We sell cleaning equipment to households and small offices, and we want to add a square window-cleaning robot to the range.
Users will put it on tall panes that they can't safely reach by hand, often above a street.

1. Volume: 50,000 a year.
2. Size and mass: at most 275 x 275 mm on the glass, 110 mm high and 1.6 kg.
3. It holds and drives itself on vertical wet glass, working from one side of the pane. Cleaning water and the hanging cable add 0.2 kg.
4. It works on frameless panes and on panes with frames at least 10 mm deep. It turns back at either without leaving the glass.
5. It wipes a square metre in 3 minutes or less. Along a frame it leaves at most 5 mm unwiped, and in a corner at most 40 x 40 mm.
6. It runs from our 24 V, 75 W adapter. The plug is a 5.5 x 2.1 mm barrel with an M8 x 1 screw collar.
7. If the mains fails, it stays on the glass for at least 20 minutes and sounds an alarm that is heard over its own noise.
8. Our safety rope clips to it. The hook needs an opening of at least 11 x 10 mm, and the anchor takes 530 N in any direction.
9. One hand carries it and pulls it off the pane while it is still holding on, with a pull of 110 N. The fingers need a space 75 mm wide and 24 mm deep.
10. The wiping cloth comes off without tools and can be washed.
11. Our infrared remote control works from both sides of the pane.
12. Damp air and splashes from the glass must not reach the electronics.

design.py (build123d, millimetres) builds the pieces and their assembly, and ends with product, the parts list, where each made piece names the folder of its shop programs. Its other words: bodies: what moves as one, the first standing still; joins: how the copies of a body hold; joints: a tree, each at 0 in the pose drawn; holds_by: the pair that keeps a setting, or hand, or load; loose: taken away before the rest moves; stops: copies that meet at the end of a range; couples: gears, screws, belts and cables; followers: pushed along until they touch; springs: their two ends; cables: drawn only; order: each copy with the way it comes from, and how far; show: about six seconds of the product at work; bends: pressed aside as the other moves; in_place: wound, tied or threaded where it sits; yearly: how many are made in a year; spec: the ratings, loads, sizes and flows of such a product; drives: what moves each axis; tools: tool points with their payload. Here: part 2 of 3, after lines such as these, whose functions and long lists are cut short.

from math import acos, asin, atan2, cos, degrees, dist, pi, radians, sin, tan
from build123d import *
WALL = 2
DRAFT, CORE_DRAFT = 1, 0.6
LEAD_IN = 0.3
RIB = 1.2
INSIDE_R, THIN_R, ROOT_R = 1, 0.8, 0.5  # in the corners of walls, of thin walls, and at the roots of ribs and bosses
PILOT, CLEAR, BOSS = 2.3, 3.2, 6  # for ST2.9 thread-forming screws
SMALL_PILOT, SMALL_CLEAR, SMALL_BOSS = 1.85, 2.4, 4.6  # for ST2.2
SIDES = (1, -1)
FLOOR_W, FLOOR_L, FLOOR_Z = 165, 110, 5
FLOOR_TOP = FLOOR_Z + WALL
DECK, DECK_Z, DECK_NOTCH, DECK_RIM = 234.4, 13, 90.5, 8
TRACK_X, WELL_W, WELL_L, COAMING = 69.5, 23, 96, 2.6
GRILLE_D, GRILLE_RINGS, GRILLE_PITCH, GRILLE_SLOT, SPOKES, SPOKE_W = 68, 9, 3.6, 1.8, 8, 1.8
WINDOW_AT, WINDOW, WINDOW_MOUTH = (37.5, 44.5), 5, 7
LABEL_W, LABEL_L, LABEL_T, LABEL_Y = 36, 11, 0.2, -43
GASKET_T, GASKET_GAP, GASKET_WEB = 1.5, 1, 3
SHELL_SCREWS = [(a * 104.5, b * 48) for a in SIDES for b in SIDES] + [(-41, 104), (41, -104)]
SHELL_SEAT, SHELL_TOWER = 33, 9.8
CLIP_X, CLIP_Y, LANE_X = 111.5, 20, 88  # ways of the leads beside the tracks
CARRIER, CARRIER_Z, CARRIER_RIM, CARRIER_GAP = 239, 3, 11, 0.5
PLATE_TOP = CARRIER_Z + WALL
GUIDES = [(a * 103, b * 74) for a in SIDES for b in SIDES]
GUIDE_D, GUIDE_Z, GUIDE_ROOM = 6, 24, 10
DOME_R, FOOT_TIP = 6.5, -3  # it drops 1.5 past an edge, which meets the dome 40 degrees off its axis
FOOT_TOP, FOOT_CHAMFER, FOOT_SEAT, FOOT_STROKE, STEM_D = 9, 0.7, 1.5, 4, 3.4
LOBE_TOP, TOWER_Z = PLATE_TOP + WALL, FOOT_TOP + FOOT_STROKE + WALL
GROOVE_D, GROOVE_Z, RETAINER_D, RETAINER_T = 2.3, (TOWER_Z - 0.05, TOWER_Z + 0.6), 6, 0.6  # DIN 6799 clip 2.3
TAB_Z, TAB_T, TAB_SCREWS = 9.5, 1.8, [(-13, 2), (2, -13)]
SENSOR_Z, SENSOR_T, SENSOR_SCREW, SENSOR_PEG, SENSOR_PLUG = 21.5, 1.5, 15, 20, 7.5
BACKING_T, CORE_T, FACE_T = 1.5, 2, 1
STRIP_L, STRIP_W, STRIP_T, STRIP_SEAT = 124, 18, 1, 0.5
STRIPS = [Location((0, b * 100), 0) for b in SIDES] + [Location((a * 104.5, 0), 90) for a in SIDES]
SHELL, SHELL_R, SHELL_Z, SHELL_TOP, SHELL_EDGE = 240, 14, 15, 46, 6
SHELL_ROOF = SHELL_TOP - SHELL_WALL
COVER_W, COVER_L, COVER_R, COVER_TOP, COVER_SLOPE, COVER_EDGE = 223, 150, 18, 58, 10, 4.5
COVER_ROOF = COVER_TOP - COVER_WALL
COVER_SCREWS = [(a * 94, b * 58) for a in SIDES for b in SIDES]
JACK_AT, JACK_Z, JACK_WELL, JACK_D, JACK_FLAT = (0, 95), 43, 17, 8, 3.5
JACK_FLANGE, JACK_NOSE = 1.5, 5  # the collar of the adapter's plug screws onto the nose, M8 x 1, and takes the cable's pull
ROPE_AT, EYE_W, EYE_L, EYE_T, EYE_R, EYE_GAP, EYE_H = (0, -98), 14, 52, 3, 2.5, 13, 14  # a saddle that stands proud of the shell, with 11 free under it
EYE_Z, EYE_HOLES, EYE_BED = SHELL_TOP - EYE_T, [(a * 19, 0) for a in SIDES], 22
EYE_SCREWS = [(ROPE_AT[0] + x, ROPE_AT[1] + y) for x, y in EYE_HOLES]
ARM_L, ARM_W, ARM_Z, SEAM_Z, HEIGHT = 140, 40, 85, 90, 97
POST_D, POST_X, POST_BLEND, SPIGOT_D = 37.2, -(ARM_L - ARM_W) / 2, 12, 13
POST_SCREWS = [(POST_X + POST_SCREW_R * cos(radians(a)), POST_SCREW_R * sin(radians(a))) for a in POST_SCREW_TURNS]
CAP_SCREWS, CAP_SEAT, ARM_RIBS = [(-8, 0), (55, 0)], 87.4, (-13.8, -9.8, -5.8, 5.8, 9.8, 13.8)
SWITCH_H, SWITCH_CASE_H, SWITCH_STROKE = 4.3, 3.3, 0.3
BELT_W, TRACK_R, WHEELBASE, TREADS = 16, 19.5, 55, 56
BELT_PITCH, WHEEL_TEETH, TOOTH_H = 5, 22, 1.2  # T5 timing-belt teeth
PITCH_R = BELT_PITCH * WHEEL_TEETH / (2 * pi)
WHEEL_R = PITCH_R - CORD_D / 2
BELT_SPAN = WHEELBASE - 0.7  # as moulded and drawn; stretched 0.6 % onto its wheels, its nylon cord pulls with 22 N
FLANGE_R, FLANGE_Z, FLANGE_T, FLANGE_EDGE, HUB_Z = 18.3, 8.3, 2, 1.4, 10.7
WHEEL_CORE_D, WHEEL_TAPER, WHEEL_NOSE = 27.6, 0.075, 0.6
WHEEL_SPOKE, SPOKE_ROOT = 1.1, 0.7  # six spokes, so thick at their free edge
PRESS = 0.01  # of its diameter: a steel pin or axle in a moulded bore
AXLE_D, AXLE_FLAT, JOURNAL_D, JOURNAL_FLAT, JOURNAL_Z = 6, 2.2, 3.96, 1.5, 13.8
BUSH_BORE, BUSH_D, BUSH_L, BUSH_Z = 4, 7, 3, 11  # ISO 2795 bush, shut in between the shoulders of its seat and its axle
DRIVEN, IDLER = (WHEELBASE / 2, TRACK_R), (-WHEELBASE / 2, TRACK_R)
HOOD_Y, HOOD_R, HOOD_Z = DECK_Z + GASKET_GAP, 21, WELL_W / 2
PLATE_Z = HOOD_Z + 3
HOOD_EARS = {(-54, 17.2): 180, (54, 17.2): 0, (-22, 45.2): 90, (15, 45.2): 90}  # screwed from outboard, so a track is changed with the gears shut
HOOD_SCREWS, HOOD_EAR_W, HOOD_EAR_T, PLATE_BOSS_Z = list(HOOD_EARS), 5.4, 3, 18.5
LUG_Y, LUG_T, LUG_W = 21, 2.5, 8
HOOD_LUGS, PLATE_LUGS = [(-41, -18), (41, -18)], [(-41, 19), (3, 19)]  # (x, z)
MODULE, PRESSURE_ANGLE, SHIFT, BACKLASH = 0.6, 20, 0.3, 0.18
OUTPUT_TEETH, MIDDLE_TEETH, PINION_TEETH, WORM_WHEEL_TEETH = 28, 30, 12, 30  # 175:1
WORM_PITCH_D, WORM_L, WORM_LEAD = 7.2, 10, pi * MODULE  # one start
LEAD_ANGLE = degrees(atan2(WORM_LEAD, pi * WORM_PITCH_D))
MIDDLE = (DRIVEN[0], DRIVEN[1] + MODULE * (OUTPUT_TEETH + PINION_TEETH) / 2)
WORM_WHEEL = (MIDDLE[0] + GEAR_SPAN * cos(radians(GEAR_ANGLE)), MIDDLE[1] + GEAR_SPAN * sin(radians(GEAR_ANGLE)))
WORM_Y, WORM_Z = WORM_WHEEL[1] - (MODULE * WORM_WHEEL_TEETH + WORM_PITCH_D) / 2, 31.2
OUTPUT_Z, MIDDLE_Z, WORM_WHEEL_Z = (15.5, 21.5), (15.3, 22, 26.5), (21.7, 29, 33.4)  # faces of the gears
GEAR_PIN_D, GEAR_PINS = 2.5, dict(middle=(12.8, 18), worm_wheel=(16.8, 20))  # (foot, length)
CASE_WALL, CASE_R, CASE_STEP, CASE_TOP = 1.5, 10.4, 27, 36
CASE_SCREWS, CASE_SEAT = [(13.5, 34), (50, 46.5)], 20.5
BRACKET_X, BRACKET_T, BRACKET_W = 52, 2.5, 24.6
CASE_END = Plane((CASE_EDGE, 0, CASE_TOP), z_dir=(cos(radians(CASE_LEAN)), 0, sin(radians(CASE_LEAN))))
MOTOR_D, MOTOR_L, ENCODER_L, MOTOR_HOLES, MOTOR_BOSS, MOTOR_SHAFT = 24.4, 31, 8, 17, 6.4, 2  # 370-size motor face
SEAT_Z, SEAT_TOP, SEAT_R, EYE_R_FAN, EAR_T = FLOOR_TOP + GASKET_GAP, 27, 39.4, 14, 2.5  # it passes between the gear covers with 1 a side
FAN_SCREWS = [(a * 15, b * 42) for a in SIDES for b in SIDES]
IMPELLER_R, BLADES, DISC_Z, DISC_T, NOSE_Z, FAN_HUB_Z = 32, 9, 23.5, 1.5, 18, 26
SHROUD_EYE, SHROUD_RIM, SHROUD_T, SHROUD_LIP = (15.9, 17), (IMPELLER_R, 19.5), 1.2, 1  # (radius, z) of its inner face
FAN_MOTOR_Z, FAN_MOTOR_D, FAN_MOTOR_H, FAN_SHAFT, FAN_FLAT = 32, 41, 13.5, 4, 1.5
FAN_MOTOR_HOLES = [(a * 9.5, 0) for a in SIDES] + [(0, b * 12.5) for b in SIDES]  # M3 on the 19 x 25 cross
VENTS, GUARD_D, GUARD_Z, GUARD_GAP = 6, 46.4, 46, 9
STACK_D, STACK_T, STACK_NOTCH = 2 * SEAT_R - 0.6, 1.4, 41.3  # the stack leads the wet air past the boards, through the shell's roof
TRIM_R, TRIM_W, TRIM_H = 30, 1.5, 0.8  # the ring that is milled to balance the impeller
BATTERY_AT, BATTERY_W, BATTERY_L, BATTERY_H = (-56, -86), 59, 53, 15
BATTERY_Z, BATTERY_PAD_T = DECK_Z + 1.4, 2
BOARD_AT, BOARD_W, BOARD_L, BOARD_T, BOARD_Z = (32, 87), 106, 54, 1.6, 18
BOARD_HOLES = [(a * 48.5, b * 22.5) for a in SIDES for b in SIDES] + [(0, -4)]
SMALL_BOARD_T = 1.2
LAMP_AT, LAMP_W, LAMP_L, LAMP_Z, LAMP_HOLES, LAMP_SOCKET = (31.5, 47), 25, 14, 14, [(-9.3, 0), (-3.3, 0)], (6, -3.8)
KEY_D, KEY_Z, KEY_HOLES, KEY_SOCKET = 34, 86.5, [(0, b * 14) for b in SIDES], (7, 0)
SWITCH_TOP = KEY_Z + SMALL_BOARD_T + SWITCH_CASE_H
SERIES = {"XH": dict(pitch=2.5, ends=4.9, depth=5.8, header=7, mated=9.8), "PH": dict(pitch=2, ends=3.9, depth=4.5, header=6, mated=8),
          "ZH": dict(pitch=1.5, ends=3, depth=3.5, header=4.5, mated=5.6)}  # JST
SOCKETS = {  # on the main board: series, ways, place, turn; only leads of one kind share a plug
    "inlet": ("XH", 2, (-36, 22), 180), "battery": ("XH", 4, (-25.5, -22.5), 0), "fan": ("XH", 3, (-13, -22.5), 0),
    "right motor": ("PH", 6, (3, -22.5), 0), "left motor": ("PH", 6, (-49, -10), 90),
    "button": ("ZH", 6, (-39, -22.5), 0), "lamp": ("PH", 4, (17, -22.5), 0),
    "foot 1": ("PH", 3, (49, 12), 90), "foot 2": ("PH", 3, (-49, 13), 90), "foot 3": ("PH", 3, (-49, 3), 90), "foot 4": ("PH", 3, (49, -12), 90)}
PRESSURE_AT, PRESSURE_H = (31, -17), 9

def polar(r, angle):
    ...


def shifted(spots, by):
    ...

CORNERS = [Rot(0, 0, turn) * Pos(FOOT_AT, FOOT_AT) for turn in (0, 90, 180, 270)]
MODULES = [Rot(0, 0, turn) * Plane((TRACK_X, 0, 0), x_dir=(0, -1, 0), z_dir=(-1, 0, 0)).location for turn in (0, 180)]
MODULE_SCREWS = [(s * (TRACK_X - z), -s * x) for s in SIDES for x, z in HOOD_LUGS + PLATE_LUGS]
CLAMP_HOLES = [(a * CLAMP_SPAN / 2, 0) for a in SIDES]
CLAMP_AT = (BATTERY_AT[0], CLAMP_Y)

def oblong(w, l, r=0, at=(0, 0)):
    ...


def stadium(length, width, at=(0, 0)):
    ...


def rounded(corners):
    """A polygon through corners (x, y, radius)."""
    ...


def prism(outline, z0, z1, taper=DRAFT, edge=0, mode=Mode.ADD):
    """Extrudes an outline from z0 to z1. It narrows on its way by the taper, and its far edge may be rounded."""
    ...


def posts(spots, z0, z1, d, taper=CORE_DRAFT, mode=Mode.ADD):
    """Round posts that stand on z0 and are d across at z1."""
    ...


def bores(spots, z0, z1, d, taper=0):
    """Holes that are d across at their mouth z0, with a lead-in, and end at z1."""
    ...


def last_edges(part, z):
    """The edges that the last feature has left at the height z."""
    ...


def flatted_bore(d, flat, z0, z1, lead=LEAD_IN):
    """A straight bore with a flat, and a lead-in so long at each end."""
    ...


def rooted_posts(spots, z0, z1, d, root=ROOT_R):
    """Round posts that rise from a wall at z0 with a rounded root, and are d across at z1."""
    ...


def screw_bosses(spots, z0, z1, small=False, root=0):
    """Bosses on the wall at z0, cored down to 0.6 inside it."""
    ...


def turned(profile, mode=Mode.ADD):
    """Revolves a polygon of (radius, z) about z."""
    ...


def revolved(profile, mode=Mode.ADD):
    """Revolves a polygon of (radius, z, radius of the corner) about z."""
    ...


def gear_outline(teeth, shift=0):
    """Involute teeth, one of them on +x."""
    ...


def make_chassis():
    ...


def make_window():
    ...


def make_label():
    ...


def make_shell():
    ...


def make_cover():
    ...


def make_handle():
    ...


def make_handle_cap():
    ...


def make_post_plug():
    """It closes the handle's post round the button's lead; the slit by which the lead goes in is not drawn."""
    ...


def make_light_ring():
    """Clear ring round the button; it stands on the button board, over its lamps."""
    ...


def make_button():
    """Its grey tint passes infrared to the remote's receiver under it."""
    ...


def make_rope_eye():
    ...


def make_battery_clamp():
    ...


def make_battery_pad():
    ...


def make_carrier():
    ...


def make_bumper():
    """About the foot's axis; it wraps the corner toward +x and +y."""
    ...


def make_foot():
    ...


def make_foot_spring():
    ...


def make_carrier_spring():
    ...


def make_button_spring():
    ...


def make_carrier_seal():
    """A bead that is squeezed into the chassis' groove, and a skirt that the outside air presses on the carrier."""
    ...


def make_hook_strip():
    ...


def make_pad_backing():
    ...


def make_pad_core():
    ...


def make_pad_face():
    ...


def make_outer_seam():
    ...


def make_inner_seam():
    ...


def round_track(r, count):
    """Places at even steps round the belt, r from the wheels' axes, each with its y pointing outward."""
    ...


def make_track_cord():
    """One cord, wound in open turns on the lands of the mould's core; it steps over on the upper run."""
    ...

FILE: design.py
def make_track():
    land, cord = WHEEL_R - PITCH_R, make_track_cord()
    flank = [(0.9, land - TOOTH_H), (1.25, land - 0.25), (1.25, land + 0.2)]  # square at its root, so that no feather edge lies on the cord
    with BuildPart() as track:
        with BuildSketch():
            SlotCenterToCenter(BELT_SPAN, 2 * TRACK_R)
            SlotCenterToCenter(BELT_SPAN, 2 * WHEEL_R, mode=Mode.SUBTRACT)
            with Locations(*round_track(PITCH_R, WHEEL_TEETH + round(2 * WHEELBASE / BELT_PITCH))):
                Polygon(*flank, *[(-x, y) for x, y in reversed(flank)], align=None)
            with Locations(*round_track(TRACK_R, TREADS)):
                Polygon((-0.15, -0.4), (0.15, -0.4), (0.4, 0.2), (-0.4, 0.2), align=None, mode=Mode.SUBTRACT)
        extrude(amount=BELT_W / 2, both=True)
        add(cord, mode=Mode.SUBTRACT)
    return track.part


def wheel_side():
    posts([(0, 0)], FLANGE_Z, FLANGE_Z + FLANGE_T, 2 * FLANGE_R - 0.1, DRAFT)
    posts([(0, 0)], FLANGE_Z, HUB_Z, AXLE_D + 3)


def make_wheel():
    """It has the inboard flange; the outboard one is a piece of its own, so that the track slides on and off."""
    hub, rim, spokes = AXLE_D / 2 + 1.9, WHEEL_CORE_D / 2 + 0.2, 1.2 - FLANGE_Z
    with BuildSketch() as pocket:  # between two of the six spokes
        with Locations(polar(WHEEL_SPOKE, 30)):
            Polygon((0, 0), (2 * rim, 0), polar(2 * rim, 60), align=None)
        Circle(rim, mode=Mode.INTERSECT)
        Circle(hub, mode=Mode.SUBTRACT)
        fillet(pocket.vertices(), INSIDE_R)
    with BuildPart() as wheel:
        for z, ease in ((-FLANGE_Z, WHEEL_TAPER + LEAD_IN), (WHEEL_NOSE - FLANGE_Z, WHEEL_TAPER), (FLANGE_Z, -WHEEL_TAPER)):  # true size at the track's middle
            root, tip = WHEEL_R - TOOTH_H - 0.2 - ease, WHEEL_R - ease
            groove = [(tip, -1.62 - ease), (root, -1.02 - 0.7 * ease), (root, 1.02 + 0.7 * ease), (tip, 1.62 + ease)]
            with BuildSketch(Plane.XY.offset(z)):
                Polygon(*[polar(r, 90 + k * 360 / WHEEL_TEETH + degrees(side / r)) for k in range(WHEEL_TEETH) for r, side in groove], align=None)
        loft(ruled=True)
        wheel_side()
        fillet(wheel.edges().filter_by(GeomType.CIRCLE).group_by(Axis.Z)[-2].sort_by(SortBy.RADIUS)[-1], FLANGE_EDGE)
        turned([(hub - 0.1, -FLANGE_Z), (rim + 0.1, -FLANGE_Z), (rim + 0.08, spokes), (hub - 0.08, spokes)], Mode.SUBTRACT)
        for turn in range(0, 360, 60):
            prism(Rot(0, 0, turn) * pocket.sketch, spokes, FLANGE_Z, CORE_DRAFT, SPOKE_ROOT, Mode.SUBTRACT)
        flatted_bore(AXLE_D * (1 - PRESS), AXLE_FLAT * (1 - PRESS), -FLANGE_Z, HUB_Z, lead=2)  # pressed on over 15
    return wheel.part


def make_wheel_flange():
    with BuildPart() as flange:
        wheel_side()
        fillet(flange.edges().filter_by(GeomType.CIRCLE).group_by(Axis.Z)[-2].sort_by(SortBy.RADIUS)[-1], FLANGE_EDGE)
        turned([(WHEEL_CORE_D / 2 + side, FLANGE_Z - drop) for side, drop in ((0.15, 0), (0, 0.9), (-1, 0.9), (-1.1, 0))])  # spigot
        flatted_bore(AXLE_D + 0.2, AXLE_FLAT + 0.1, FLANGE_Z, HUB_Z)
    return flange.part


def axle_profile(end):
    """(radius, z) along an axle whose inboard journal reaches to end."""
    journal, body, c = JOURNAL_D / 2, AXLE_D / 2, LEAD_IN
    return [(journal - c, -JOURNAL_Z), (journal, c - JOURNAL_Z), (journal, -HUB_Z), (body - c, -HUB_Z), (body, c - HUB_Z),
            (body, HUB_Z - c), (body - c, HUB_Z), (journal, HUB_Z), (journal, end - c), (journal - c, end)]


def axle(end):
    with BuildPart() as shaft:
        turned([(0, -JOURNAL_Z), *axle_profile(end), (0, end)])
        with Locations((0, AXLE_FLAT + 1, 0)):
            Box(AXLE_D, 2, 2 * HUB_Z, mode=Mode.SUBTRACT)
        if end > OUTPUT_Z[0]:
            prism(oblong(AXLE_D, 2, 0, (0, JOURNAL_FLAT + 1)), OUTPUT_Z[0], end, 0, mode=Mode.SUBTRACT)
    return shaft.part


def make_drive_axle():
    return axle(OUTPUT_Z[1])


def make_idler_axle():
    return axle(JOURNAL_Z)


def tunnel(r, foot=HOOD_Y):
    """The arch over both wheels."""
    with BuildSketch(mode=Mode.PRIVATE) as arch:
        with BuildLine():
            x = WHEELBASE / 2
            Polyline((-x - r, TRACK_R), (-x - r, foot), (x + r, foot), (x + r, TRACK_R))
            RadiusArc((x + r, TRACK_R), (x, TRACK_R + r), -r)
            Line((x, TRACK_R + r), (-x, TRACK_R + r))
            RadiusArc((-x, TRACK_R + r), (-x - r, TRACK_R), -r)
        make_face()
    return arch.sketch


def lugs(spots, root):
    """Feet that stand out from the wall at z = root, to be screwed down on the chassis."""
    for x, z in spots:
        prism(oblong(LUG_W, LUG_T + 0.1, 0, (x, LUG_Y + LUG_T / 2)), root, z + (4 if z > 0 else -4), CORE_DRAFT)
        with Locations((x, LUG_Y + LUG_T / 2, z)):
            Cylinder(CLEAR / 2, LUG_T + 1, rotation=(90, 0, 0), mode=Mode.SUBTRACT)


def make_hood():
    back, seat = -HOOD_Z - WALL, -BUSH_Z - BUSH_L
    with BuildPart() as hood:
        prism(tunnel(HOOD_R + WALL, HOOD_Y - 5), HOOD_Z, back, CORE_DRAFT, INSIDE_R + WALL)
        for at, outward in HOOD_EARS.items():
            prism(Location(at, outward) * stadium(HOOD_EAR_W + 8, HOOD_EAR_W, (-4, 0)), HOOD_Z, HOOD_Z - HOOD_EAR_T)
        prism(tunnel(HOOD_R, HOOD_Y - 10), HOOD_Z, -HOOD_Z, CORE_DRAFT, INSIDE_R, Mode.SUBTRACT)
        split(bisect_by=Plane.XZ.offset(-HOOD_Y), keep=Keep.BOTTOM)
        bores(HOOD_SCREWS, HOOD_Z - HOOD_EAR_T, HOOD_Z, SMALL_CLEAR)
        posts([DRIVEN, IDLER], -HOOD_Z, seat - WALL, BUSH_D + 3.4)
        bores([DRIVEN, IDLER], -HOOD_Z, seat, BUSH_D - 0.08)
        posts([DRIVEN, IDLER], seat, seat - 0.5, BUSH_BORE + 0.8, 0, Mode.SUBTRACT)
        lugs(HOOD_LUGS, back)
    return hood.part


def make_gear_plate():
    start, end, seat = HOOD_SCREWS[0][0] - 2.8, HOOD_SCREWS[1][0] + 2.8, BUSH_Z + BUSH_L
    outline = [(start, HOOD_Y, 0), (end, HOOD_Y, 0), (end, 52, 8), (29, 52, 6), (21, 47.8, 6), (-41, 47.8, 14), (start, 27, 14)]
    with BuildPart() as plate:
        prism(rounded(outline), HOOD_Z, PLATE_Z, 0)
        with BuildSketch(mode=Mode.PRIVATE) as tongue:
            add(tunnel(HOOD_R - 0.15))
            add(tunnel(HOOD_R - 0.15 - RIB, HOOD_Y - 1), mode=Mode.SUBTRACT)
        prism(tongue.sketch, HOOD_Z, HOOD_Z - 0.8, 0)
        posts(HOOD_SCREWS, PLATE_Z, PLATE_BOSS_Z, SMALL_BOSS)
        # Bush seats: blind at the idler, with a shoulder at the driven axle
        posts([IDLER], PLATE_Z, seat + WALL, BUSH_D + 3.4)
        posts([DRIVEN], PLATE_Z, MIDDLE_Z[0], BUSH_D + 3)
        bores([DRIVEN, IDLER], HOOD_Z, seat, BUSH_D - 0.08)
        posts([IDLER], seat, seat + 0.5, BUSH_BORE + 0.8, 0, Mode.SUBTRACT)
        posts([DRIVEN], seat, MIDDLE_Z[0], BUSH_BORE + 0.8, 0, Mode.SUBTRACT)
        for at, face, (foot, _) in ((MIDDLE, MIDDLE_Z[0], GEAR_PINS["middle"]), (WORM_WHEEL, WORM_WHEEL_Z[0], GEAR_PINS["worm_wheel"])):
            posts([at], PLATE_Z, face - 0.15, 5.2)
            bores([at], face - 0.15, foot, GEAR_PIN_D * (1 - PRESS))
        screw_bosses(CASE_SCREWS, PLATE_Z, CASE_SEAT, small=True)
        lugs(PLATE_LUGS, PLATE_Z)
        # The motor's bracket, a fork into which its boss drops; the seat is square, the other faces have draft
        prism(oblong(BRACKET_T + 0.7, BRACKET_W, 0, (BRACKET_X - BRACKET_T / 2 + 0.17, WORM_Y)), PLATE_Z, WORM_Z + 4.5, CORE_DRAFT)
        prism(oblong(4, BRACKET_W + 2, 0, (BRACKET_X + 2, WORM_Y)), WORM_Z - MOTOR_D / 2 - 0.4, WORM_Z + MOTOR_D, 0, mode=Mode.SUBTRACT)
        with BuildSketch(Plane.YZ.offset(BRACKET_X)):
            with Locations((WORM_Y, WORM_Z)):
                Circle(MOTOR_BOSS / 2 + 0.05)
                Polygon(*[(side * (MOTOR_BOSS / 2 + flare), z) for side, flare, z in ((1, 0.05, 0), (1, 0.4, 5), (-1, 0.4, 5), (-1, 0.05, 0))], align=None)
                with GridLocations(MOTOR_HOLES, 0, 2, 1):
                    Circle(CLEAR / 2)
        extrude(amount=-BRACKET_T - 1, mode=Mode.SUBTRACT)
        bores(HOOD_SCREWS, HOOD_Z, PLATE_BOSS_Z, SMALL_PILOT + 0.05, CORE_DRAFT)
    return plate.part


def case_body(grow):
    """The room round the spur gears, and the deeper one round the worm and its wheel, whose sides pass the motor's bracket."""
    left, right, edge = WORM_WHEEL[0] - WORM_L / 2 - 1.2 - grow, BRACKET_X + 6, CASE_WALL / 2 + grow
    with BuildSketch(mode=Mode.PRIVATE) as low:
        with Locations(MIDDLE, DRIVEN):
            Circle(CASE_R + grow)
    with BuildSketch(mode=Mode.PRIVATE) as deep:
        with Locations(WORM_WHEEL):
            Circle(CASE_R + grow)
        add(oblong(right - left, BRACKET_W + 0.5 + 2 * grow, 2 + grow, ((left + right) / 2, WORM_Y)))
    with BuildPart(mode=Mode.PRIVATE) as body:
        prism(low.sketch, PLATE_Z, CASE_STEP + grow, CORE_DRAFT, edge)
        prism(deep.sketch, PLATE_Z, CASE_TOP + grow, CORE_DRAFT, edge)
    return body.part


def make_gear_cover():
    middle_end, wheel_end = (sum(pin) + 0.3 for pin in GEAR_PINS.values())
    with BuildPart() as cover:
        add(case_body(CASE_WALL))
        split(bisect_by=CASE_END, keep=Keep.BOTTOM)
        posts(CASE_SCREWS, PLATE_Z, CASE_SEAT + CASE_WALL, SMALL_BOSS + 3.2)
        posts([MIDDLE], CASE_STEP + CASE_WALL, middle_end + 1.4, 5.4)
        posts([WORM_WHEEL], CASE_TOP + CASE_WALL, wheel_end + 1.4, 5.4)
        add(case_body(0), mode=Mode.SUBTRACT)
        bores(CASE_SCREWS, PLATE_Z, CASE_SEAT, SMALL_BOSS + 0.4, CORE_DRAFT)
        bores(CASE_SCREWS, CASE_SEAT, CASE_SEAT + CASE_WALL, SMALL_CLEAR)
        # Seats for the pins' far ends, and a post that keeps the output gear on its axle
        for at, roof, face, end, d in ((MIDDLE, CASE_STEP, MIDDLE_Z[2], middle_end, 4.8), (WORM_WHEEL, CASE_TOP, WORM_WHEEL_Z[2], wheel_end, 5.4)):
            posts([at], roof, face + 0.25, d)
            bores([at], face + 0.25, end, GEAR_PIN_D + 0.04)
        posts([(DRIVEN[0], DRIVEN[1] - 2.5)], CASE_STEP, OUTPUT_Z[1] + 0.3, 2.6)
    return cover.part


def make_output_gear():
    with BuildPart() as gear:
        prism(gear_outline(OUTPUT_TEETH, -SHIFT), *OUTPUT_Z, 0)
        flatted_bore(JOURNAL_D + 0.08, JOURNAL_FLAT + 0.04, *OUTPUT_Z)
    return gear.part


def stepped_gear(teeth, shift, faces, helix=0):
    """A wheel with its pinion under it, which turns on a pin; the bore is formed by two pins that meet in the middle."""
    low, step, top = faces
    with BuildPart() as gear:
        prism(gear_outline(PINION_TEETH, SHIFT), low, step, 0)
        if helix:
            twist = degrees((top - step) * tan(radians(helix)) / (MODULE * teeth))
            loft([Pos(0, 0, z) * Rot(0, 0, turn) * gear_outline(teeth, shift) for z, turn in ((step, -twist), (top, twist))], ruled=True)
        else:
            prism(gear_outline(teeth, shift), step, top, 0)
        turned([(3.1, top), (3.2, step + 2.2), (6.1, step + 2.2), (6.2, top)], Mode.SUBTRACT)
        for face in (low, top):
            posts([(0, 0)], face, (low + top) / 2, GEAR_PIN_D + 0.08, mode=Mode.SUBTRACT)
    return gear.part


def make_middle_gear():
    return stepped_gear(MIDDLE_TEETH, -SHIFT, MIDDLE_Z)


def make_worm_wheel():
    """Its teeth lean by the worm's lead angle, right-handed."""
    return stepped_gear(WORM_WHEEL_TEETH, 0, WORM_WHEEL_Z, LEAD_ANGLE)


WORM_TIP, WORM_ROOT = WORM_PITCH_D / 2 + MODULE, WORM_PITCH_D / 2 - 1.25 * MODULE
WORM_GAP = (WORM_LEAD + BACKLASH) / 2 - 2.5 * MODULE * tan(radians(PRESSURE_ANGLE))  # the groove's width at its root; worm and wheel each give half of the backlash
WORM_BORE, WORM_NECK_D, WORM_HUB = MOTOR_SHAFT, 5.5, (-7.8, -12)
SET_D, SET_L, SET_Z, SHAFT_FLAT = 2, 3, sum(WORM_HUB) / 2, 0.8  # M2 set screw


def make_worm():
    """Right-handed; at z = 0 its groove lies on +x."""
    rise = WORM_TIP + 0.2 - WORM_ROOT
    flare = WORM_GAP / 2 + rise * tan(radians(PRESSURE_ANGLE))
    with BuildPart() as groove:
        with BuildLine() as path:
            Helix(WORM_LEAD, WORM_LEAD, WORM_ROOT)
        with BuildSketch(Plane.XZ):
            Polygon((WORM_ROOT, -WORM_GAP / 2), (WORM_ROOT + rise, -flare), (WORM_ROOT + rise, flare), (WORM_ROOT, WORM_GAP / 2), align=None)
        sweep(path=path.wire(), is_frenet=True)
    with BuildPart() as worm:
        Cylinder(WORM_TIP, WORM_L, rotation=(0, 0, 90))
        for turn in range(-4, 4):
            add(Pos(0, 0, turn * WORM_LEAD) * groove.part, mode=Mode.SUBTRACT)
        posts([(0, 0)], -WORM_L / 2, WORM_HUB[0], WORM_NECK_D, 0)
        posts([(0, 0)], *WORM_HUB, 2 * WORM_TIP, 0)
        bores([(0, 0)], WORM_L / 2, WORM_HUB[1], WORM_BORE)
        with Locations((0, 0, SET_Z)):
            Cylinder(SET_D / 2, 3 * WORM_TIP, rotation=(0, 90, 0), mode=Mode.SUBTRACT)
    return worm.part


TRACK_GASKET = (WELL_W + 2 * GASKET_WEB, WELL_L + 2 * GASKET_WEB, 1)


def make_track_gasket():
    with BuildPart() as gasket:
        prism(oblong(*TRACK_GASKET), 0, GASKET_T, 0)
        prism(oblong(WELL_W, WELL_L, 0.5), 0, GASKET_T, 0, mode=Mode.SUBTRACT)
    return gasket.part


# Fan

FAN_GASKET = (GRILLE_D + 2, 2 * SEAT_R - 1)


def make_fan_gasket():
    with BuildPart() as gasket:
        posts([(0, 0)], 0, GASKET_T, FAN_GASKET[1], 0)
        posts([(0, 0)], 0, GASKET_T, FAN_GASKET[0], 0, Mode.SUBTRACT)
    return gasket.part


def fan_flange():
    with BuildSketch(mode=Mode.PRIVATE) as flange:
        Circle(SEAT_R + 0.3)
        for x, y in FAN_SCREWS:
            SlotCenterPoint((0.9 * x, 0.9 * y), (x, y), 8)
    return flange.sketch


LIP_Z = 15.6


def make_fan_seat():
    """A funnel from the grille to the impeller's eye, in a round wall."""
    mouth, eye, inner = FAN_GASKET[0] / 2, EYE_R_FAN, SEAT_R - WALL
    with BuildPart() as seat:
        prism(fan_flange(), SEAT_TOP, SEAT_TOP - EAR_T, 0)
        posts([(0, 0)], SEAT_TOP - EAR_T, SEAT_TOP, 2 * inner - 1, 0, Mode.SUBTRACT)
        revolved([(SEAT_R, SEAT_TOP, 0), (SEAT_R - 0.35, SEAT_Z, 0), (mouth, SEAT_Z, 0), (eye + 2, 11.4, 0), (eye + 0.6, 12.1, 0), (eye + 0.05, 13.4, 0), (eye, LIP_Z, 0),
                  (eye + 1.15, LIP_Z, 0), (eye + 1.25, 13.6, INSIDE_R), (eye + 2.4, 13.1, 0), (mouth, SEAT_Z + 1.8, 0), (inner - 0.3, SEAT_Z + 1.8, INSIDE_R), (inner, SEAT_TOP, 0)])
        posts([(0, 0)], SEAT_TOP, SEAT_TOP - EAR_T, 2 * inner, DRAFT, Mode.SUBTRACT)
        bores(FAN_SCREWS, SEAT_TOP, SEAT_TOP - EAR_T, CLEAR)
    return seat.part


def make_motor_mount():
    top, inner = SEAT_TOP + WALL, SEAT_R - WALL
    with BuildPart() as mount:
        prism(fan_flange(), SEAT_TOP, top, 0)
        posts([(0, 0)], top, SHELL_TOP, STACK_D)
        posts([(0, 0)], SHELL_TOP, top, STACK_D - 2 * STACK_T - 0.36, mode=Mode.SUBTRACT)
        fillet(last_edges(mount, top).sort_by(SortBy.RADIUS)[0], THIN_R)
        # A guard keeps the wires off the rotor; they leave by a notch in the stack
        prism(oblong(7, 6, 0, (0, STACK_D / 2)), SHELL_TOP, STACK_NOTCH, mode=Mode.SUBTRACT)
        rooted_posts([(0, 0)], top, GUARD_Z, GUARD_D, INSIDE_R)
        posts([(0, 0)], GUARD_Z, FAN_MOTOR_Z, FAN_MOTOR_D + 2.2, mode=Mode.SUBTRACT)
        fillet(last_edges(mount, FAN_MOTOR_Z), THIN_R)
        prism(oblong(GUARD_GAP, GUARD_D + 2), GUARD_Z, FAN_MOTOR_Z, mode=Mode.SUBTRACT)
        posts([(0, 0)], SEAT_TOP, FAN_MOTOR_Z - WALL, FAN_MOTOR_D + 1.6, 30, Mode.SUBTRACT)
        fillet(last_edges(mount, FAN_MOTOR_Z - WALL), INSIDE_R)
        with BuildSketch(mode=Mode.PRIVATE) as vents:
            with BuildLine(mode=Mode.PRIVATE) as middle:
                CenterArc((0, 0), inner - 4.5, 11, 360 / VENTS - 22)
            with PolarLocations(0, VENTS):
                SlotArc(middle.edges()[0], 7)
        prism(vents.sketch, SEAT_TOP, top, 0, mode=Mode.SUBTRACT)
        for k in range(VENTS):  # vanes that stop the swirl and centre the mount in the seat
            prism(Rot(0, 0, k * 360 / VENTS) * oblong(3, 1.6, 0.5, (inner - 1.6, 0)), SEAT_TOP, SHROUD_RIM[1] - 1, 1.2)
        bores([(0, 0)], FAN_MOTOR_Z, FAN_MOTOR_Z - WALL, 10.2)
        bores(FAN_MOTOR_HOLES, FAN_MOTOR_Z - WALL, FAN_MOTOR_Z, CLEAR)
        bores(FAN_SCREWS, top, SEAT_TOP, CLEAR)
    return mount.part


def make_impeller():
    """Its blades curve backward; it turns the way that tightens its nut. Their tips are pressed into the shroud's lip, which centres it for welding."""
    with BuildSketch() as blade:
        with BuildLine(mode=Mode.PRIVATE) as camber:
            ThreePointArc(polar(SHROUD_EYE[0] + 1, 0), polar(24, 28), polar(IMPELLER_R + 1, 55))
        SlotArc(camber.edges()[0], 1.3)
    back = DISC_Z + DISC_T
    with BuildPart() as impeller:
        posts([(0, 0)], DISC_Z, back, 2 * (SEAT_R - WALL), 0)
        for k in range(BLADES):
            prism(Rot(0, 0, k * 360 / BLADES) * blade.sketch, DISC_Z, SHROUD_EYE[1] - 0.5, CORE_DRAFT)
            fillet(last_edges(impeller, DISC_Z), DISC_T / 2)
        turned([SHROUD_EYE, SHROUD_RIM, (IMPELLER_R, SHROUD_RIM[1] + SHROUD_LIP), (IMPELLER_R + 0.1, DISC_Z), (IMPELLER_R + 0.1, back), (SEAT_R, back), (SEAT_R, 10), (SHROUD_EYE[0], 10)],
               Mode.SUBTRACT)
        revolved([(0, NOSE_Z, 0), (3.8, NOSE_Z, 0), (4.1, DISC_Z - 2.5, 0), (5.2, DISC_Z - 0.8, 0), (8, DISC_Z, 0), (TRIM_R + TRIM_W, DISC_Z, 0), (TRIM_R + TRIM_W, back, 0),
                  (TRIM_R + TRIM_W - 0.1, back + TRIM_H, 0), (TRIM_R + 0.1, back + TRIM_H, 0), (TRIM_R, back, ROOT_R), (4.1, back, DISC_T / 2), (4, FAN_HUB_Z, 0), (0, FAN_HUB_Z, 0)])
        flatted_bore(FAN_SHAFT * (1 - PRESS), FAN_FLAT + 0.02, NOSE_Z, FAN_HUB_Z)
    return impeller.part


def make_shroud():
    (eye, low), (rim, high), neck = SHROUD_EYE, SHROUD_RIM, LIP_Z - 1.3
    with BuildPart() as shroud:
        turned([(eye, low), (rim, high), (rim, high + SHROUD_LIP - LEAD_IN), (rim + LEAD_IN, high + SHROUD_LIP), (rim + 1, high + SHROUD_LIP), (rim + 0.97, high - SHROUD_T),
                (eye + SHROUD_T, low - SHROUD_T + 0.1), (eye + SHROUD_T - 0.05, neck), (eye - 0.05, neck)])
    return shroud.part


# Bare boards


def bare_board(outline, thickness, holes, d):
    with BuildPart() as board:
        prism(outline, 0, thickness, 0)
        posts(holes, 0, thickness, d, 0, Mode.SUBTRACT)
    return board.part


def make_main_board():
    return bare_board(oblong(BOARD_W, BOARD_L), BOARD_T, BOARD_HOLES, SMALL_CLEAR)


def make_lamp_board():
    return bare_board(oblong(LAMP_W, LAMP_L), SMALL_BOARD_T, LAMP_HOLES, SMALL_CLEAR)


def make_button_board():
    with BuildSketch() as disc:
        Circle(KEY_D / 2)
    return bare_board(disc.sketch, SMALL_BOARD_T, KEY_HOLES, SMALL_CLEAR)


# Bought parts


def pan_screw(d, length, head, high, point):
    with BuildPart() as screw:
        turned([(0, -length), (point[0], -length), (d / 2, point[1] - length), (d / 2, 0), (head / 2, 0), (head / 2, high), (0, high)])
        fillet(screw.edges().group_by(Axis.Z)[-1], 0.4 * high)
        for turn in (0, 90):
            prism(Rot(0, 0, turn) * oblong(0.5 * head, 0.12 * head), high, 0.45 * high, 0, mode=Mode.SUBTRACT)
    return screw.part


def tapping(d, length):
    return pan_screw(d, length, 1.9 * d, 0.83 * d, (0.1 * d, 0.8 * d))


def sleeve(bore, d, length, edge=0):
    with BuildPart() as ring:
        Cylinder(d / 2, length, align=(Align.CENTER, Align.CENTER, Align.MIN))
        if edge:
            chamfer(ring.edges().filter_by(GeomType.CIRCLE), edge)
        if bore:
            posts([(0, 0)], 0, length, bore, 0, Mode.SUBTRACT)
    return ring.part


def hex_nut(d, flats, high):
    with BuildPart() as nut:
        with BuildSketch():
            RegularPolygon(flats / 2, 6, major_radius=False)
            Circle(d / 2, mode=Mode.SUBTRACT)
        extrude(amount=high)
    return nut.part


def make_lock_nut():
    with BuildPart() as nut:
        add(hex_nut(3, 5.5, 2.4))
        turned([(1.5, 2.4), (2.6, 2.4), (2.6, 3.6), (2.2, 4), (1.5, 4)])
    return nut.part


def make_foot_clip():
    with BuildPart() as clip:
        with BuildSketch():
            Circle(RETAINER_D / 2)
            Circle(GROOVE_D / 2, mode=Mode.SUBTRACT)
            Polygon((0, -0.97), (1, -0.97), (3, -1.1), (3, 1.1), (1, 0.97), (0, 0.97), align=None, mode=Mode.SUBTRACT)
        extrude(amount=RETAINER_T)
    return clip.part


def make_set_screw():
    with BuildPart() as screw:
        turned([(0, -SET_L), (0.375 * SET_D, -SET_L), (SET_D / 2, 0.25 - SET_L), (SET_D / 2, 0), (0, 0)])
        with BuildSketch():
            RegularPolygon(0.45, 6, major_radius=False)
        extrude(amount=-1.2, mode=Mode.SUBTRACT)
    return screw.part


def make_jack():
    r, nose = JACK_D / 2, JACK_FLANGE + JACK_NOSE
    with BuildPart() as jack:
        turned([(0, -13), (3.25, -13), (3.25, -9), (r, -9), (r, 0), (5.5, 0), (5.5, JACK_FLANGE), (r, JACK_FLANGE), (r, nose - 0.5), (r - 0.5, nose),
                (2.8, nose), (2.8, nose - 9), (1, nose - 9), (1, nose - 1), (0, nose - 1)])
        prism(oblong(JACK_D, 2, 0, (0, JACK_FLAT + 1)), -9, 0, 0, mode=Mode.SUBTRACT)
    return jack.part


def make_drive_motor():
    """The face is at z = 0, the shaft points to -z; the encoder's cap and plug are at the tail."""
    tail = MOTOR_L + ENCODER_L
    with BuildPart() as motor:
        turned([(0, -1.7), (MOTOR_BOSS / 2, -1.7), (MOTOR_BOSS / 2, 0), (MOTOR_D / 2 - 0.8, 0), (MOTOR_D / 2, 0.8), (MOTOR_D / 2, MOTOR_L),
                (MOTOR_D / 2 - 1, MOTOR_L), (MOTOR_D / 2 - 1, tail - 1), (MOTOR_D / 2 - 2, tail), (0, tail)])
        posts([(0, 0)], -2, tail - 2, MOTOR_SHAFT + 0.1, 0, Mode.SUBTRACT)
        posts([(0, 0)], 5.5, MOTOR_L - 4, 16.6, 0, Mode.SUBTRACT)
        posts([(0, b * MOTOR_HOLES / 2) for b in SIDES], 0, 4, 3, 0, Mode.SUBTRACT)
        prism(oblong(5, 12, 0, (1.5 - MOTOR_D / 2, 0)), MOTOR_L + 1.5, tail - 1.5, 0)
    return motor.part


def make_drive_rotor():
    with BuildPart() as rotor:
        tip = WORM_WHEEL[0] - WORM_L / 2 + 1 - BRACKET_X
        posts([(0, 0)], tip, MOTOR_L + ENCODER_L - 2.2, MOTOR_SHAFT - 0.01, 0)
        prism(oblong(2, MOTOR_SHAFT, 0, (SHAFT_FLAT + 1, 0)), tip, -3, 0, mode=Mode.SUBTRACT)
        posts([(0, 0)], 5.7, MOTOR_L - 4.2, 16, 0)
    return rotor.part


def make_fan_stator():
    r = FAN_MOTOR_D / 2
    with BuildPart() as stator:
        turned([(3.3, -1.8), (5, -1.8), (5, 0), (r, 0), (r, 4), (6, 4), (6, FAN_MOTOR_H - 3), (FAN_SHAFT / 2 + 0.04, FAN_MOTOR_H - 3), (FAN_SHAFT / 2 + 0.04, 0), (3.3, 0)])
        with BuildSketch(Plane.XY.offset(5)):
            Circle(r - 3.4)
            with PolarLocations(r - 7, 6):
                Rectangle(11, 2, mode=Mode.SUBTRACT)
            Circle(5, mode=Mode.SUBTRACT)
        extrude(amount=FAN_MOTOR_H - 8)
        posts(FAN_MOTOR_HOLES, 0, 4, 3, 0, Mode.SUBTRACT)
    return stator.part


def make_fan_rotor():
    r, top, collar, nose = FAN_MOTOR_D / 2, FAN_MOTOR_H, FAN_HUB_Z - FAN_MOTOR_Z, NOSE_Z - FAN_MOTOR_Z
    with BuildPart() as rotor:
        turned([(0, nose - 5.5), (1.5, nose - 5.5), (1.5, nose + 0.6), (FAN_SHAFT / 2, nose + 0.6), (FAN_SHAFT / 2, collar), (3, collar), (3, -0.1), (FAN_SHAFT / 2, -0.1),
                (FAN_SHAFT / 2, top - 2.9), (4, top - 2.9), (4, top - 2), (r - 3, top - 2), (r - 3, 4.6), (r, 4.6), (r, top - 1.5), (r - 1.5, top), (0, top)])
        prism(oblong(FAN_SHAFT, 2, 0, (0, FAN_FLAT + 1.01)), nose, collar, 0, mode=Mode.SUBTRACT)
        posts([polar(11, k * 60) for k in range(6)], top - 2, top, 7, 0, Mode.SUBTRACT)
    return rotor.part

def make_battery():
    """Four 14500 cells side by side in a shrink sleeve."""
    with BuildPart() as pack:
        with BuildSketch(Plane.XZ):
            with Locations((0, BATTERY_H / 2)):
                RectangleRounded(BATTERY_W, BATTERY_H, 6)
        extrude(amount=BATTERY_L / 2, both=True)
    return pack.part


def make_foot_sensor():
    """A fork round the foot's stem, which is at the origin; its tongue and plug lie toward -x."""
    with BuildPart() as sensor:
        prism(oblong(13, 11, 1, (-3.7, 0)), 0, 5, 0)
        prism(oblong(10, 5, 0, (2, 0)), 0, 5, 0, mode=Mode.SUBTRACT)
        prism(oblong(14, 6, 1, (-15.5, 0)), 0, SENSOR_T, 0)
        prism(oblong(4, 7, 0, (-SENSOR_PLUG, 0)), 5, 8, 0)
        posts([(-SENSOR_SCREW, 0)], 0, SENSOR_T, SMALL_CLEAR, 0, Mode.SUBTRACT)
        posts([(-SENSOR_PEG, 0)], 0, SENSOR_T, 2.7, 0, Mode.SUBTRACT)
    return sensor.part


def socket(series, ways):
    """A keyed header with its plug in it."""
    size = SERIES[series]
    length = size["pitch"] * (ways - 1) + size["ends"]
    with BuildPart() as header:
        prism(oblong(length, size["depth"]), 0, size["header"], 0)
        prism(oblong(length - 1.6, size["depth"] - 1.4), size["header"], size["mated"], 0)
        prism(oblong(length - 4, 1, 0, (0, size["depth"] / 2 - 0.2)), 2.5, size["header"], 0, mode=Mode.SUBTRACT)
    return header.part


def make_switch_case():
    with BuildPart() as case:
        prism(oblong(6, 6, 0.3), 0, SWITCH_CASE_H, 0)
        posts([(0, 0)], SWITCH_CASE_H, 1.5 - SWITCH_STROKE, 3.6, 0, Mode.SUBTRACT)
    return case.part


def make_switch_plunger():
    with BuildPart() as plunger:
        posts([(0, 0)], 1.5, SWITCH_H, 3.5, 0)
    return plunger.part


POSE = Pos(0, 0, HEIGHT) * Rot(180, 0, 0)
UPTURN = Rot(180, 0, 0)
HANDS = ("right", "left")


def point(x, y, z, frame=Location()):
    return [round(v, 3) for v in (POSE * frame * Pos(x, y, z)).position]


def way(x, y, z, frame=Location()):
    return [round(b - a, 3) for a, b in zip(point(0, 0, 0, frame), point(x, y, z, frame))]


def meshed(turn, teeth, centre, other_teeth, other_centre):
    """How a gear must stand to mesh with one that stands at turn."""
    line = degrees(atan2(other_centre[1] - centre[1], other_centre[0] - centre[0]))
    return line + 180 + 180 / other_teeth - (turn - line) * teeth / other_teeth


MIDDLE_TURN = meshed(0, OUTPUT_TEETH, DRIVEN, PINION_TEETH, MIDDLE)
WORM_WHEEL_TURN = meshed(MIDDLE_TURN, MIDDLE_TEETH, MIDDLE, PINION_TEETH, WORM_WHEEL)
WORM_TURN = 90 - (WORM_WHEEL_TURN + 90) * WORM_WHEEL_TEETH % 360
RATIO = OUTPUT_TEETH * MIDDLE_TEETH * WORM_WHEEL_TEETH / PINION_TEETH**2
MOTOR_FACE = Pos(BRACKET_X, WORM_Y, WORM_Z) * Rot(0, 90, 0)
WORM_PLACE = Pos(WORM_WHEEL[0], WORM_Y, WORM_Z) * Rot(0, 90, 0) * Rot(0, 0, WORM_TURN) * UPTURN
BOARD_TOP = BOARD_Z + BOARD_T
PRESSURE_PORT = shifted([PRESSURE_AT], BOARD_AT)[0]
PAD_Z = CARRIER_Z - BACKING_T - CORE_T - FACE_T
SENSORS = [corner * Rot(0, 0, 45) * Pos(0, 0, SENSOR_Z) for corner in CORNERS]
LAMP_BOARD = Pos(*LAMP_AT, LAMP_Z + SMALL_BOARD_T) * UPTURN
KEY_BOARD = Pos(POST_X, 0, KEY_Z)
SMALL_SOCKETS = [LAMP_BOARD * Pos(*LAMP_SOCKET) * UPTURN, KEY_BOARD * Pos(*KEY_SOCKET) * UPTURN * Rot(0, 0, 90)]
LAMP_PLUG = tuple(SMALL_SOCKETS[0].position)[:2]


def spread(piece, spots, z, turn=Location(), frames=(Location(),)):
    return [POSE * frame * Pos(x, y, z) * turn * piece for frame in frames for x, y in spots]


def in_modules(piece, *places):
    return [POSE * module * place * piece for module in MODULES for place in places or [Location()]]


def main_sockets(series, ways, *far_ends):
    header = socket(series, ways)
    places = [Pos(*BOARD_AT, BOARD_TOP) * Pos(*at) * Rot(0, 0, turn) for *kind, at, turn in SOCKETS.values() if kind == [series, ways]]
    return [POSE * place * header for place in (*places, *far_ends)]


if __name__ == "__main__":
    long_screw, screw = tapping(2.9, 13), tapping(2.9, 9.5)
    small_long_screw, small_screw = tapping(2.2, 9.5), tapping(2.2, 6.5)
    long_motor_screw, motor_screw = (pan_screw(3, length, 5.6, 2.4, (1.15, 0.36)) for length in (6, 5))
    bumper, foot, strip, sensor = make_bumper(), make_foot(), make_hook_strip(), make_foot_sensor()
    axes = Pos(*DRIVEN), Pos(*IDLER)
    assembly = Compound(children=[
        POSE * make_chassis(),  # Chassis-1
        POSE * Pos(*WINDOW_AT, FLOOR_TOP) * make_window(),  # Window-1
        POSE * Pos(0, LABEL_Y, FLOOR_Z - LABEL_T) * make_label(),  # Label-1
        POSE * make_shell(),  # Shell-1
        *spread(screw, SHELL_SCREWS, SHELL_SEAT - WALL, UPTURN),  # Shell screw
        POSE * make_cover(),  # Raised cover-1
        *spread(screw, COVER_SCREWS, SHELL_ROOF, UPTURN),  # Cover screw
        POSE * make_handle(),  # Handle-1
        *spread(screw, POST_SCREWS, COVER_ROOF, UPTURN),  # Handle screw
        POSE * make_handle_cap(),  # Handle cap-1
        POSE * Pos(POST_X, 0, COVER_TOP - WALL) * make_post_plug(),  # Post plug-1
        *spread(small_screw, CAP_SCREWS, CAP_SEAT, UPTURN),  # Cap screw
        POSE * Pos(POST_X, 0) * make_light_ring(),  # Light ring-1
        POSE * Pos(POST_X, 0) * make_button(),  # Button-1
        POSE * Pos(POST_X, 0, SWITCH_TOP) * make_button_spring(),  # Button spring-1
        POSE * KEY_BOARD * make_button_board(),  # Button board-1
        POSE * KEY_BOARD * Pos(0, 0, SMALL_BOARD_T) * make_switch_case(),  # Switch-1
        POSE * KEY_BOARD * Pos(0, 0, SMALL_BOARD_T) * make_switch_plunger(),  # Switch plunger-1
        *spread(small_screw, KEY_HOLES, 0, UPTURN, [KEY_BOARD]),  # Button board screw
        POSE * Pos(*JACK_AT, JACK_Z) * make_jack(),  # Power socket-1
        POSE * Pos(*JACK_AT, JACK_Z - WALL - 1.6) * sleeve(8.4, 16, 1.6),  # Socket washer-1
        POSE * Pos(*JACK_AT, JACK_Z - WALL - 5.6) * hex_nut(8, 13, 4),  # Socket nut-1
        POSE * Pos(*ROPE_AT, EYE_Z) * make_rope_eye(),  # Rope eye-1
        *spread(tapping(4.2, 25), EYE_SCREWS, EYE_Z + EYE_T),  # Eye screw
        POSE * make_carrier(),  # Carrier-1
        POSE * make_carrier_seal(),  # Carrier seal-1
        *spread(make_carrier_spring(), GUIDES, PLATE_TOP),  # Carrier spring
        *spread(sleeve(3.2, 9, 0.8), GUIDES, GUIDE_Z),  # Stop washer
        *spread(screw, GUIDES, GUIDE_Z + 0.8),  # Stop screw
        *[POSE * corner * bumper for corner in CORNERS],  # Bumper
        *spread(small_screw, TAB_SCREWS, TAB_Z + TAB_T, frames=CORNERS),  # Bumper screw
        *[POSE * corner * foot for corner in CORNERS],  # Foot
        *spread(make_foot_spring(), [(0, 0)], FOOT_SEAT, frames=CORNERS),  # Foot spring
        *spread(make_foot_clip(), [(0, 0)], TOWER_Z, Rot(0, 0, -45), CORNERS),  # Foot clip
        *[POSE * place * sensor for place in SENSORS],  # Foot sensor
        *spread(small_screw, [(-SENSOR_SCREW, 0)], SENSOR_T, frames=SENSORS),  # Sensor screw
        *[POSE * place * Pos(0, 0, CARRIER_Z + STRIP_SEAT - STRIP_T) * strip for place in STRIPS],  # Hook strip
        POSE * Pos(0, 0, CARRIER_Z - BACKING_T) * make_pad_backing(),  # Pad backing-1
        POSE * Pos(0, 0, PAD_Z + FACE_T) * make_pad_core(),  # Pad core-1
        POSE * Pos(0, 0, PAD_Z) * make_pad_face(),  # Pad face-1
        POSE * Pos(0, 0, PAD_Z) * make_outer_seam(),  # Outer seam-1
        POSE * Pos(0, 0, PAD_Z) * make_inner_seam(),  # Inner seam-1
        *spread(make_track_gasket(), [(side * TRACK_X, 0) for side in SIDES], DECK_Z),  # Track gasket
        *in_modules(make_hood()),  # Track hood
        *in_modules(make_gear_plate()),  # Gear plate
        *spread(small_long_screw, HOOD_SCREWS, HOOD_Z - HOOD_EAR_T, UPTURN, MODULES),  # Plate screw
        *in_modules(sleeve(BUSH_BORE, BUSH_D, BUSH_L, 0.3), *[axis * Pos(0, 0, z) for z in (-BUSH_Z - BUSH_L, BUSH_Z) for axis in axes]),  # Bush
        *in_modules(make_drive_axle(), axes[0]),  # Drive axle
        *in_modules(make_idler_axle(), axes[1]),  # Idler axle
        *in_modules(make_wheel(), *axes),  # Wheel
        *in_modules(make_wheel_flange(), *[axis * Rot(0, 180, 0) for axis in axes]),  # Wheel flange
        *in_modules(make_track(), Pos(0, TRACK_R)),  # Track
        *in_modules(make_track_cord(), Pos(0, TRACK_R)),  # Track cord
        *in_modules(make_output_gear(), axes[0]),  # Output gear
        *in_modules(make_middle_gear(), Pos(*MIDDLE) * Rot(0, 0, MIDDLE_TURN)),  # Middle gear
        *in_modules(make_worm_wheel(), Pos(*WORM_WHEEL) * Rot(0, 0, WORM_WHEEL_TURN)),  # Worm wheel
        *in_modules(sleeve(0, GEAR_PIN_D, GEAR_PINS["middle"][1], 0.25), Pos(*MIDDLE, GEAR_PINS["middle"][0])),  # Middle pin
        *in_modules(sleeve(0, GEAR_PIN_D, GEAR_PINS["worm_wheel"][1], 0.25), Pos(*WORM_WHEEL, GEAR_PINS["worm_wheel"][0])),  # Worm wheel pin
        *in_modules(make_worm(), WORM_PLACE),  # Worm
        *in_modules(make_set_screw(), WORM_PLACE * Pos(SHAFT_FLAT + SET_L, 0, SET_Z) * Rot(0, 90, 0)),  # Worm screw
        *in_modules(make_drive_motor(), MOTOR_FACE),  # Drive motor
        *in_modules(make_drive_rotor(), MOTOR_FACE * Rot(0, 0, WORM_TURN)),  # Drive rotor
        *in_modules(long_motor_screw, *[MOTOR_FACE * Pos(0, b * MOTOR_HOLES / 2, -BRACKET_T) * UPTURN for b in SIDES]),  # Drive motor screw
        *in_modules(make_gear_cover()),  # Gear cover
        *spread(small_screw, CASE_SCREWS, CASE_SEAT + CASE_WALL, frames=MODULES),  # Gear cover screw
        *spread(screw, MODULE_SCREWS, LUG_Y + LUG_T),  # Module screw
        POSE * Pos(0, 0, FLOOR_TOP) * make_fan_gasket(),  # Fan gasket-1
        POSE * make_fan_seat(),  # Fan seat-1
        POSE * make_motor_mount(),  # Motor mount-1
        *spread(long_screw, FAN_SCREWS, SEAT_TOP + WALL),  # Fan screw
        POSE * Pos(0, 0, FAN_MOTOR_Z) * make_fan_stator(),  # Fan stator-1
        POSE * Pos(0, 0, FAN_MOTOR_Z) * make_fan_rotor(),  # Fan rotor-1
        *spread(motor_screw, FAN_MOTOR_HOLES, FAN_MOTOR_Z - WALL, UPTURN),  # Fan motor screw
        POSE * make_impeller(),  # Impeller-1
        POSE * make_shroud(),  # Shroud-1
        POSE * Pos(0, 0, NOSE_Z - 0.5) * sleeve(3.2, 7, 0.5),  # Impeller washer-1
        POSE * Pos(0, 0, NOSE_Z - 0.5) * UPTURN * make_lock_nut(),  # Impeller nut-1
        POSE * Pos(*BATTERY_AT, DECK_Z) * make_battery_pad(),  # Battery pad-1
        POSE * Pos(*BATTERY_AT, BATTERY_Z) * make_battery(),  # Battery-1
        POSE * Pos(*CLAMP_AT, BATTERY_Z + BATTERY_H) * make_battery_clamp(),  # Battery clamp-1
        *spread(screw, shifted(CLAMP_HOLES, CLAMP_AT), BATTERY_Z + BATTERY_H + WALL),  # Clamp screw
        POSE * Pos(*BOARD_AT, BOARD_Z) * make_main_board(),  # Main board-1
        *spread(small_screw, shifted(BOARD_HOLES, BOARD_AT), BOARD_TOP),  # Main board screw
        *main_sockets("XH", 2),  # Inlet plug
        *main_sockets("XH", 3),  # Power plug
        *main_sockets("XH", 4),  # Battery plug
        *main_sockets("PH", 6),  # Motor plug
        *main_sockets("PH", 3),  # Sensor plug
        *main_sockets("PH", 4, SMALL_SOCKETS[0]),  # Signal plug
        *main_sockets("ZH", 6, SMALL_SOCKETS[1]),  # Button plug
        POSE * LAMP_BOARD * make_lamp_board(),  # Lamp board-1
        *spread(small_screw, LAMP_HOLES, 0, UPTURN, [LAMP_BOARD]),  # Lamp board screw
    ])


def copies(name, *numbers):
    return [f"{name}-{n}" for n in numbers]


def share(name, each, k):
    """The k-th set of so many copies."""
    return copies(name, *range(each * k + 1, each * (k + 1) + 1))


def made(folder, material, finish, **more):
    return {"folder": folder, "material": material, "finish": finish, **more}


def tapped(spots, d, pitch, depth):
    return [{"male": False, "d": d, "pitch": pitch, "from": [x, y, 0], "to": [x, y, depth]} for x, y in spots]


def lead(d, finish, corners, bodies=("frame", "frame"), bend=3.3):
    """A cable along straight runs between corners, with bends of so many diameters."""
    corners = [Vector(c) for c in corners]
    runs = [(b - a).normalized() for a, b in zip(corners, corners[1:])]
    stations = [(corners[0], runs[0])]
    for corner, before, after in zip(corners[1:], runs, runs[1:]):
        back = bend * d * tan(radians(before.get_angle(after)) / 2)
        stations += [(corner - before * back, before), (corner + after * back, after)]
    stations.append((corners[-1], runs[-1]))
    stations = [s for s, last in zip(stations, [None, *stations]) if not last or (s[0] - last[0]).length > 1]
    return {"d": d, "finish": finish, "through": [[bodies[k > 1], point(*at), way(*along)] for k, (at, along) in enumerate(stations)]}


def wires(d, colours, corners, apart):
    """Single wires that run side by side."""
    return [lead(d, f"{colour} plastic", [Vector(c) + Vector(apart) * (k - (len(colours) - 1) / 2) for c in corners]) for k, colour in enumerate(colours)]


def into(name, z):
    """The last two corners of a lead, which comes down from z into its plug on the main board."""
    series, _, at, _ = SOCKETS[name]
    x, y = shifted([at], BOARD_AT)[0]
    return [(x, y, z), (x, y, BOARD_TOP + SERIES[series]["mated"])]


def foot_lead(k, between):
    x, y, z = (SENSORS[k] * Pos(-SENSOR_PLUG, 0, 8)).position
    return lead(1.6, "grey plastic", [(x, y, z), (x, y, 36), *between, *into(f"foot {k + 1}", 36)], ("carrier", "frame"))


def along_rim(side):
    x = side * CLIP_X
    return [(x, -86, 36), (x, -56, 33), (x, -CLIP_Y - 10, DECK_Z + 3), (x, CLIP_Y + 10, DECK_Z + 3), (x, 56, 35), (side * 96, 68, 36)]


def motor_lead(k, between):
    x, y, z = (MODULES[k] * MOTOR_FACE * Pos(-MOTOR_D / 2 - 1, 0, MOTOR_L + ENCODER_L / 2)).position
    return wires(1.3, ("red", "black", "grey"), [(x, y, z), *between, *into(f"{HANDS[k]} motor", 37)], (1, 1, 0))


def put(names, *direction, travel=30, frame=Location()):
    return {"put": [names] if isinstance(names, str) else names, "from": way(*direction, frame), "travel": travel}


def track_module(k):
    """The steps that build one track module on its gear plate: the track from the outboard side, and then, turned over, the gears."""
    one, frame, hand = lambda name: f"{name}-{k + 1}", MODULES[k], HANDS[k]
    bushes = share("Bush", 4, k)
    inboard = lambda names: put(names, 0, 0, 1, travel=40, frame=frame)
    outboard = lambda names: put(names, 0, 0, -1, travel=40, frame=frame)
    along = lambda names: put(names, -1, 0, 0, frame=frame)
    aside = lambda name, *steps: {"group": f"{hand} {name}", "steps": list(steps)}
    steps = [{"put": [one("Gear plate")]}, outboard(bushes[2:])]
    for axle_name, wheel in zip(("Drive axle", "Idler axle"), share("Wheel", 2, k)):
        steps += [aside(axle_name.lower(), {"put": [one(axle_name)]}, inboard(wheel)), outboard(f"@{hand} {axle_name.lower()}")]
    steps += [
        aside("track", {"put": [one("Track cord")]}, {"put": [one("Track")], "in_place": "poured"}),  # the rubber flows round the cord in its press mould
        outboard(f"@{hand} track"), outboard(share("Wheel flange", 2, k)),
        aside("hood", {"put": [one("Track hood")]}, inboard(bushes[:2])), outboard(f"@{hand} hood"), outboard(share("Plate screw", 4, k)),
        inboard([one("Middle pin"), one("Worm wheel pin")]), inboard(one("Output gear")), inboard(one("Middle gear")),
        aside("motor", {"put": [one("Drive motor"), one("Drive rotor")]}, along(one("Worm")), put(one("Worm screw"), 1, 0, 0, travel=10, frame=frame * WORM_PLACE)),
        inboard(f"@{hand} motor"), along(share("Drive motor screw", 2, k)), inboard(one("Worm wheel")),
        # Worm, teeth and pins get 1.5 g of PAO grease with PTFE before the cover goes on; it is not drawn
        inboard(one("Gear cover")), inboard(share("Gear cover screw", 2, k))]
    return [aside("module", *steps), put(f"@{hand} module", 0, 0, 1, travel=50)]


def down(names, travel=40):
    return put(names, 0, 0, 1, travel=travel)


def up(names, travel=40):
    return put(names, 0, 0, -1, travel=travel)


def all_of(name, count):
    return share(name, count, 0)


WHITE, GREY, BLACK, CLOTH = "#f4f4f1 plastic", "#c9cbc9 plastic", "#161616 plastic", "#b4b1a9 fabric"
DRIVE_MOTOR = "brushed DC motor RS-370 24 V 4 W 6000 rpm 5 mNm with Hall encoder, front ball bearing for 30 N of thrust"
FAN_MOTOR = "brushless blower motor, 4 poles, 6 slots, 1300 rpm/V, 24 V 42 W 22000 rpm 15 mNm, two shielded ball bearings"
SWITCH = "tactile switch 6 x 6 x 4.3, 2.6 N, 24 V 50 mA"
SIGNAL_WIRES = ("red", "black", "blue", "white")
MAIN_PLUGS = ["Inlet plug-1", "Power plug-1", "Battery plug-1", *all_of("Motor plug", 2), *all_of("Sensor plug", 4), "Signal plug-1", "Button plug-1"]
TRAIN = (("track", "Output gear"), ("middle gear", "Middle gear"), ("worm wheel", "Worm wheel"), ("motor", "Worm"))
STAGES = (-OUTPUT_TEETH / PINION_TEETH, -MIDDLE_TEETH / PINION_TEETH, -WORM_WHEEL_TEETH)
ON_GLASS = {"carrier": -PAD_Z, **{f"foot {k + 1}": PAD_Z - FOOT_TIP for k in range(4)}}

product = {
    "name": "Square window-cleaning robot",
    "yearly": 50000,
    "pieces": {
        "Chassis": made("chassis", "PC-ABS", "#333331 plastic"),
        "Window": made("window", "PC", "#a9b3ab plastic"),  # frosted, so that it passes light
        "Label": made("label", "PET", "white plastic"),
        "Shell": made("shell", "ABS", WHITE),
        "Raised cover": made("cover", "PC-ABS", WHITE),
        "Handle": made("handle", "PC-ABS", "#8f9295 plastic"),
        "Handle cap": made("handle_cap", "ABS", WHITE),
        "Post plug": made("post_plug", "foam", "black rubber"),
        "Light ring": made("light_ring", "PC", "clear"),
        "Button": made("button", "PC", GREY),
        "Button spring": made("button_spring", "stainless steel 304", "stainless steel"),
        "Rope eye": made("rope_eye", "stainless steel 304", "stainless steel"),
        "Carrier": made("carrier", "ABS", GREY),
        "Carrier seal": made("carrier_seal", "silicone", "black rubber"),
        "Carrier spring": made("carrier_spring", "stainless steel 304", "stainless steel"),
        "Bumper": made("bumper", "ABS", WHITE),
        "Foot": made("foot", "acetal (POM)", BLACK),
        "Foot spring": made("foot_spring", "stainless steel 304", "stainless steel"),
        "Hook strip": made("hook_strip", "fabric", "black fabric"),
        "Pad backing": made("pad_backing", "fabric", CLOTH),
        "Pad core": made("pad_core", "foam", CLOTH),
        "Pad face": made("pad_face", "fabric", CLOTH),
        "Track gasket": made("track_gasket", "foam", "black rubber"),
        "Track hood": made("hood", "PA6-GF30", BLACK),
        "Gear plate": made("gear_plate", "PA6-GF30", BLACK),
        "Gear cover": made("gear_cover", "PA6-GF30", BLACK),
        "Drive axle": made("drive_axle", "stainless steel 303", "stainless steel"),
        "Idler axle": made("idler_axle", "stainless steel 303", "stainless steel"),
        "Wheel": made("wheel", "acetal (POM)", "#0c0c0c plastic"),
        "Wheel flange": made("wheel_flange", "acetal (POM)", "#0c0c0c plastic"),
        "Track": made("track", "rubber EPDM", "#222324 rubber"),
        "Output gear": made("output_gear", "sintered steel", "steel"),
        "Middle gear": made("middle_gear", "PA6-GF30", "#e6dfc8 plastic"),
        "Worm wheel": made("worm_wheel", "acetal (POM)", "white plastic"),
        "Worm": made("worm", "brass C360", "brass"),
        "Fan gasket": made("fan_gasket", "foam", "black rubber"),
        "Fan seat": made("fan_seat", "PC-ABS", BLACK),
        "Motor mount": made("motor_mount", "PA6-GF30", BLACK),
        "Impeller": made("impeller", "PA6-GF30", BLACK),
        "Shroud": made("shroud", "PA6-GF30", BLACK),
        "Battery pad": made("battery_pad", "foam", "black rubber"),
        "Battery clamp": made("battery_clamp", "ABS", BLACK),
        "Main board": made("main_board", "FR4", "green"),
        "Lamp board": made("lamp_board", "FR4", "green"),
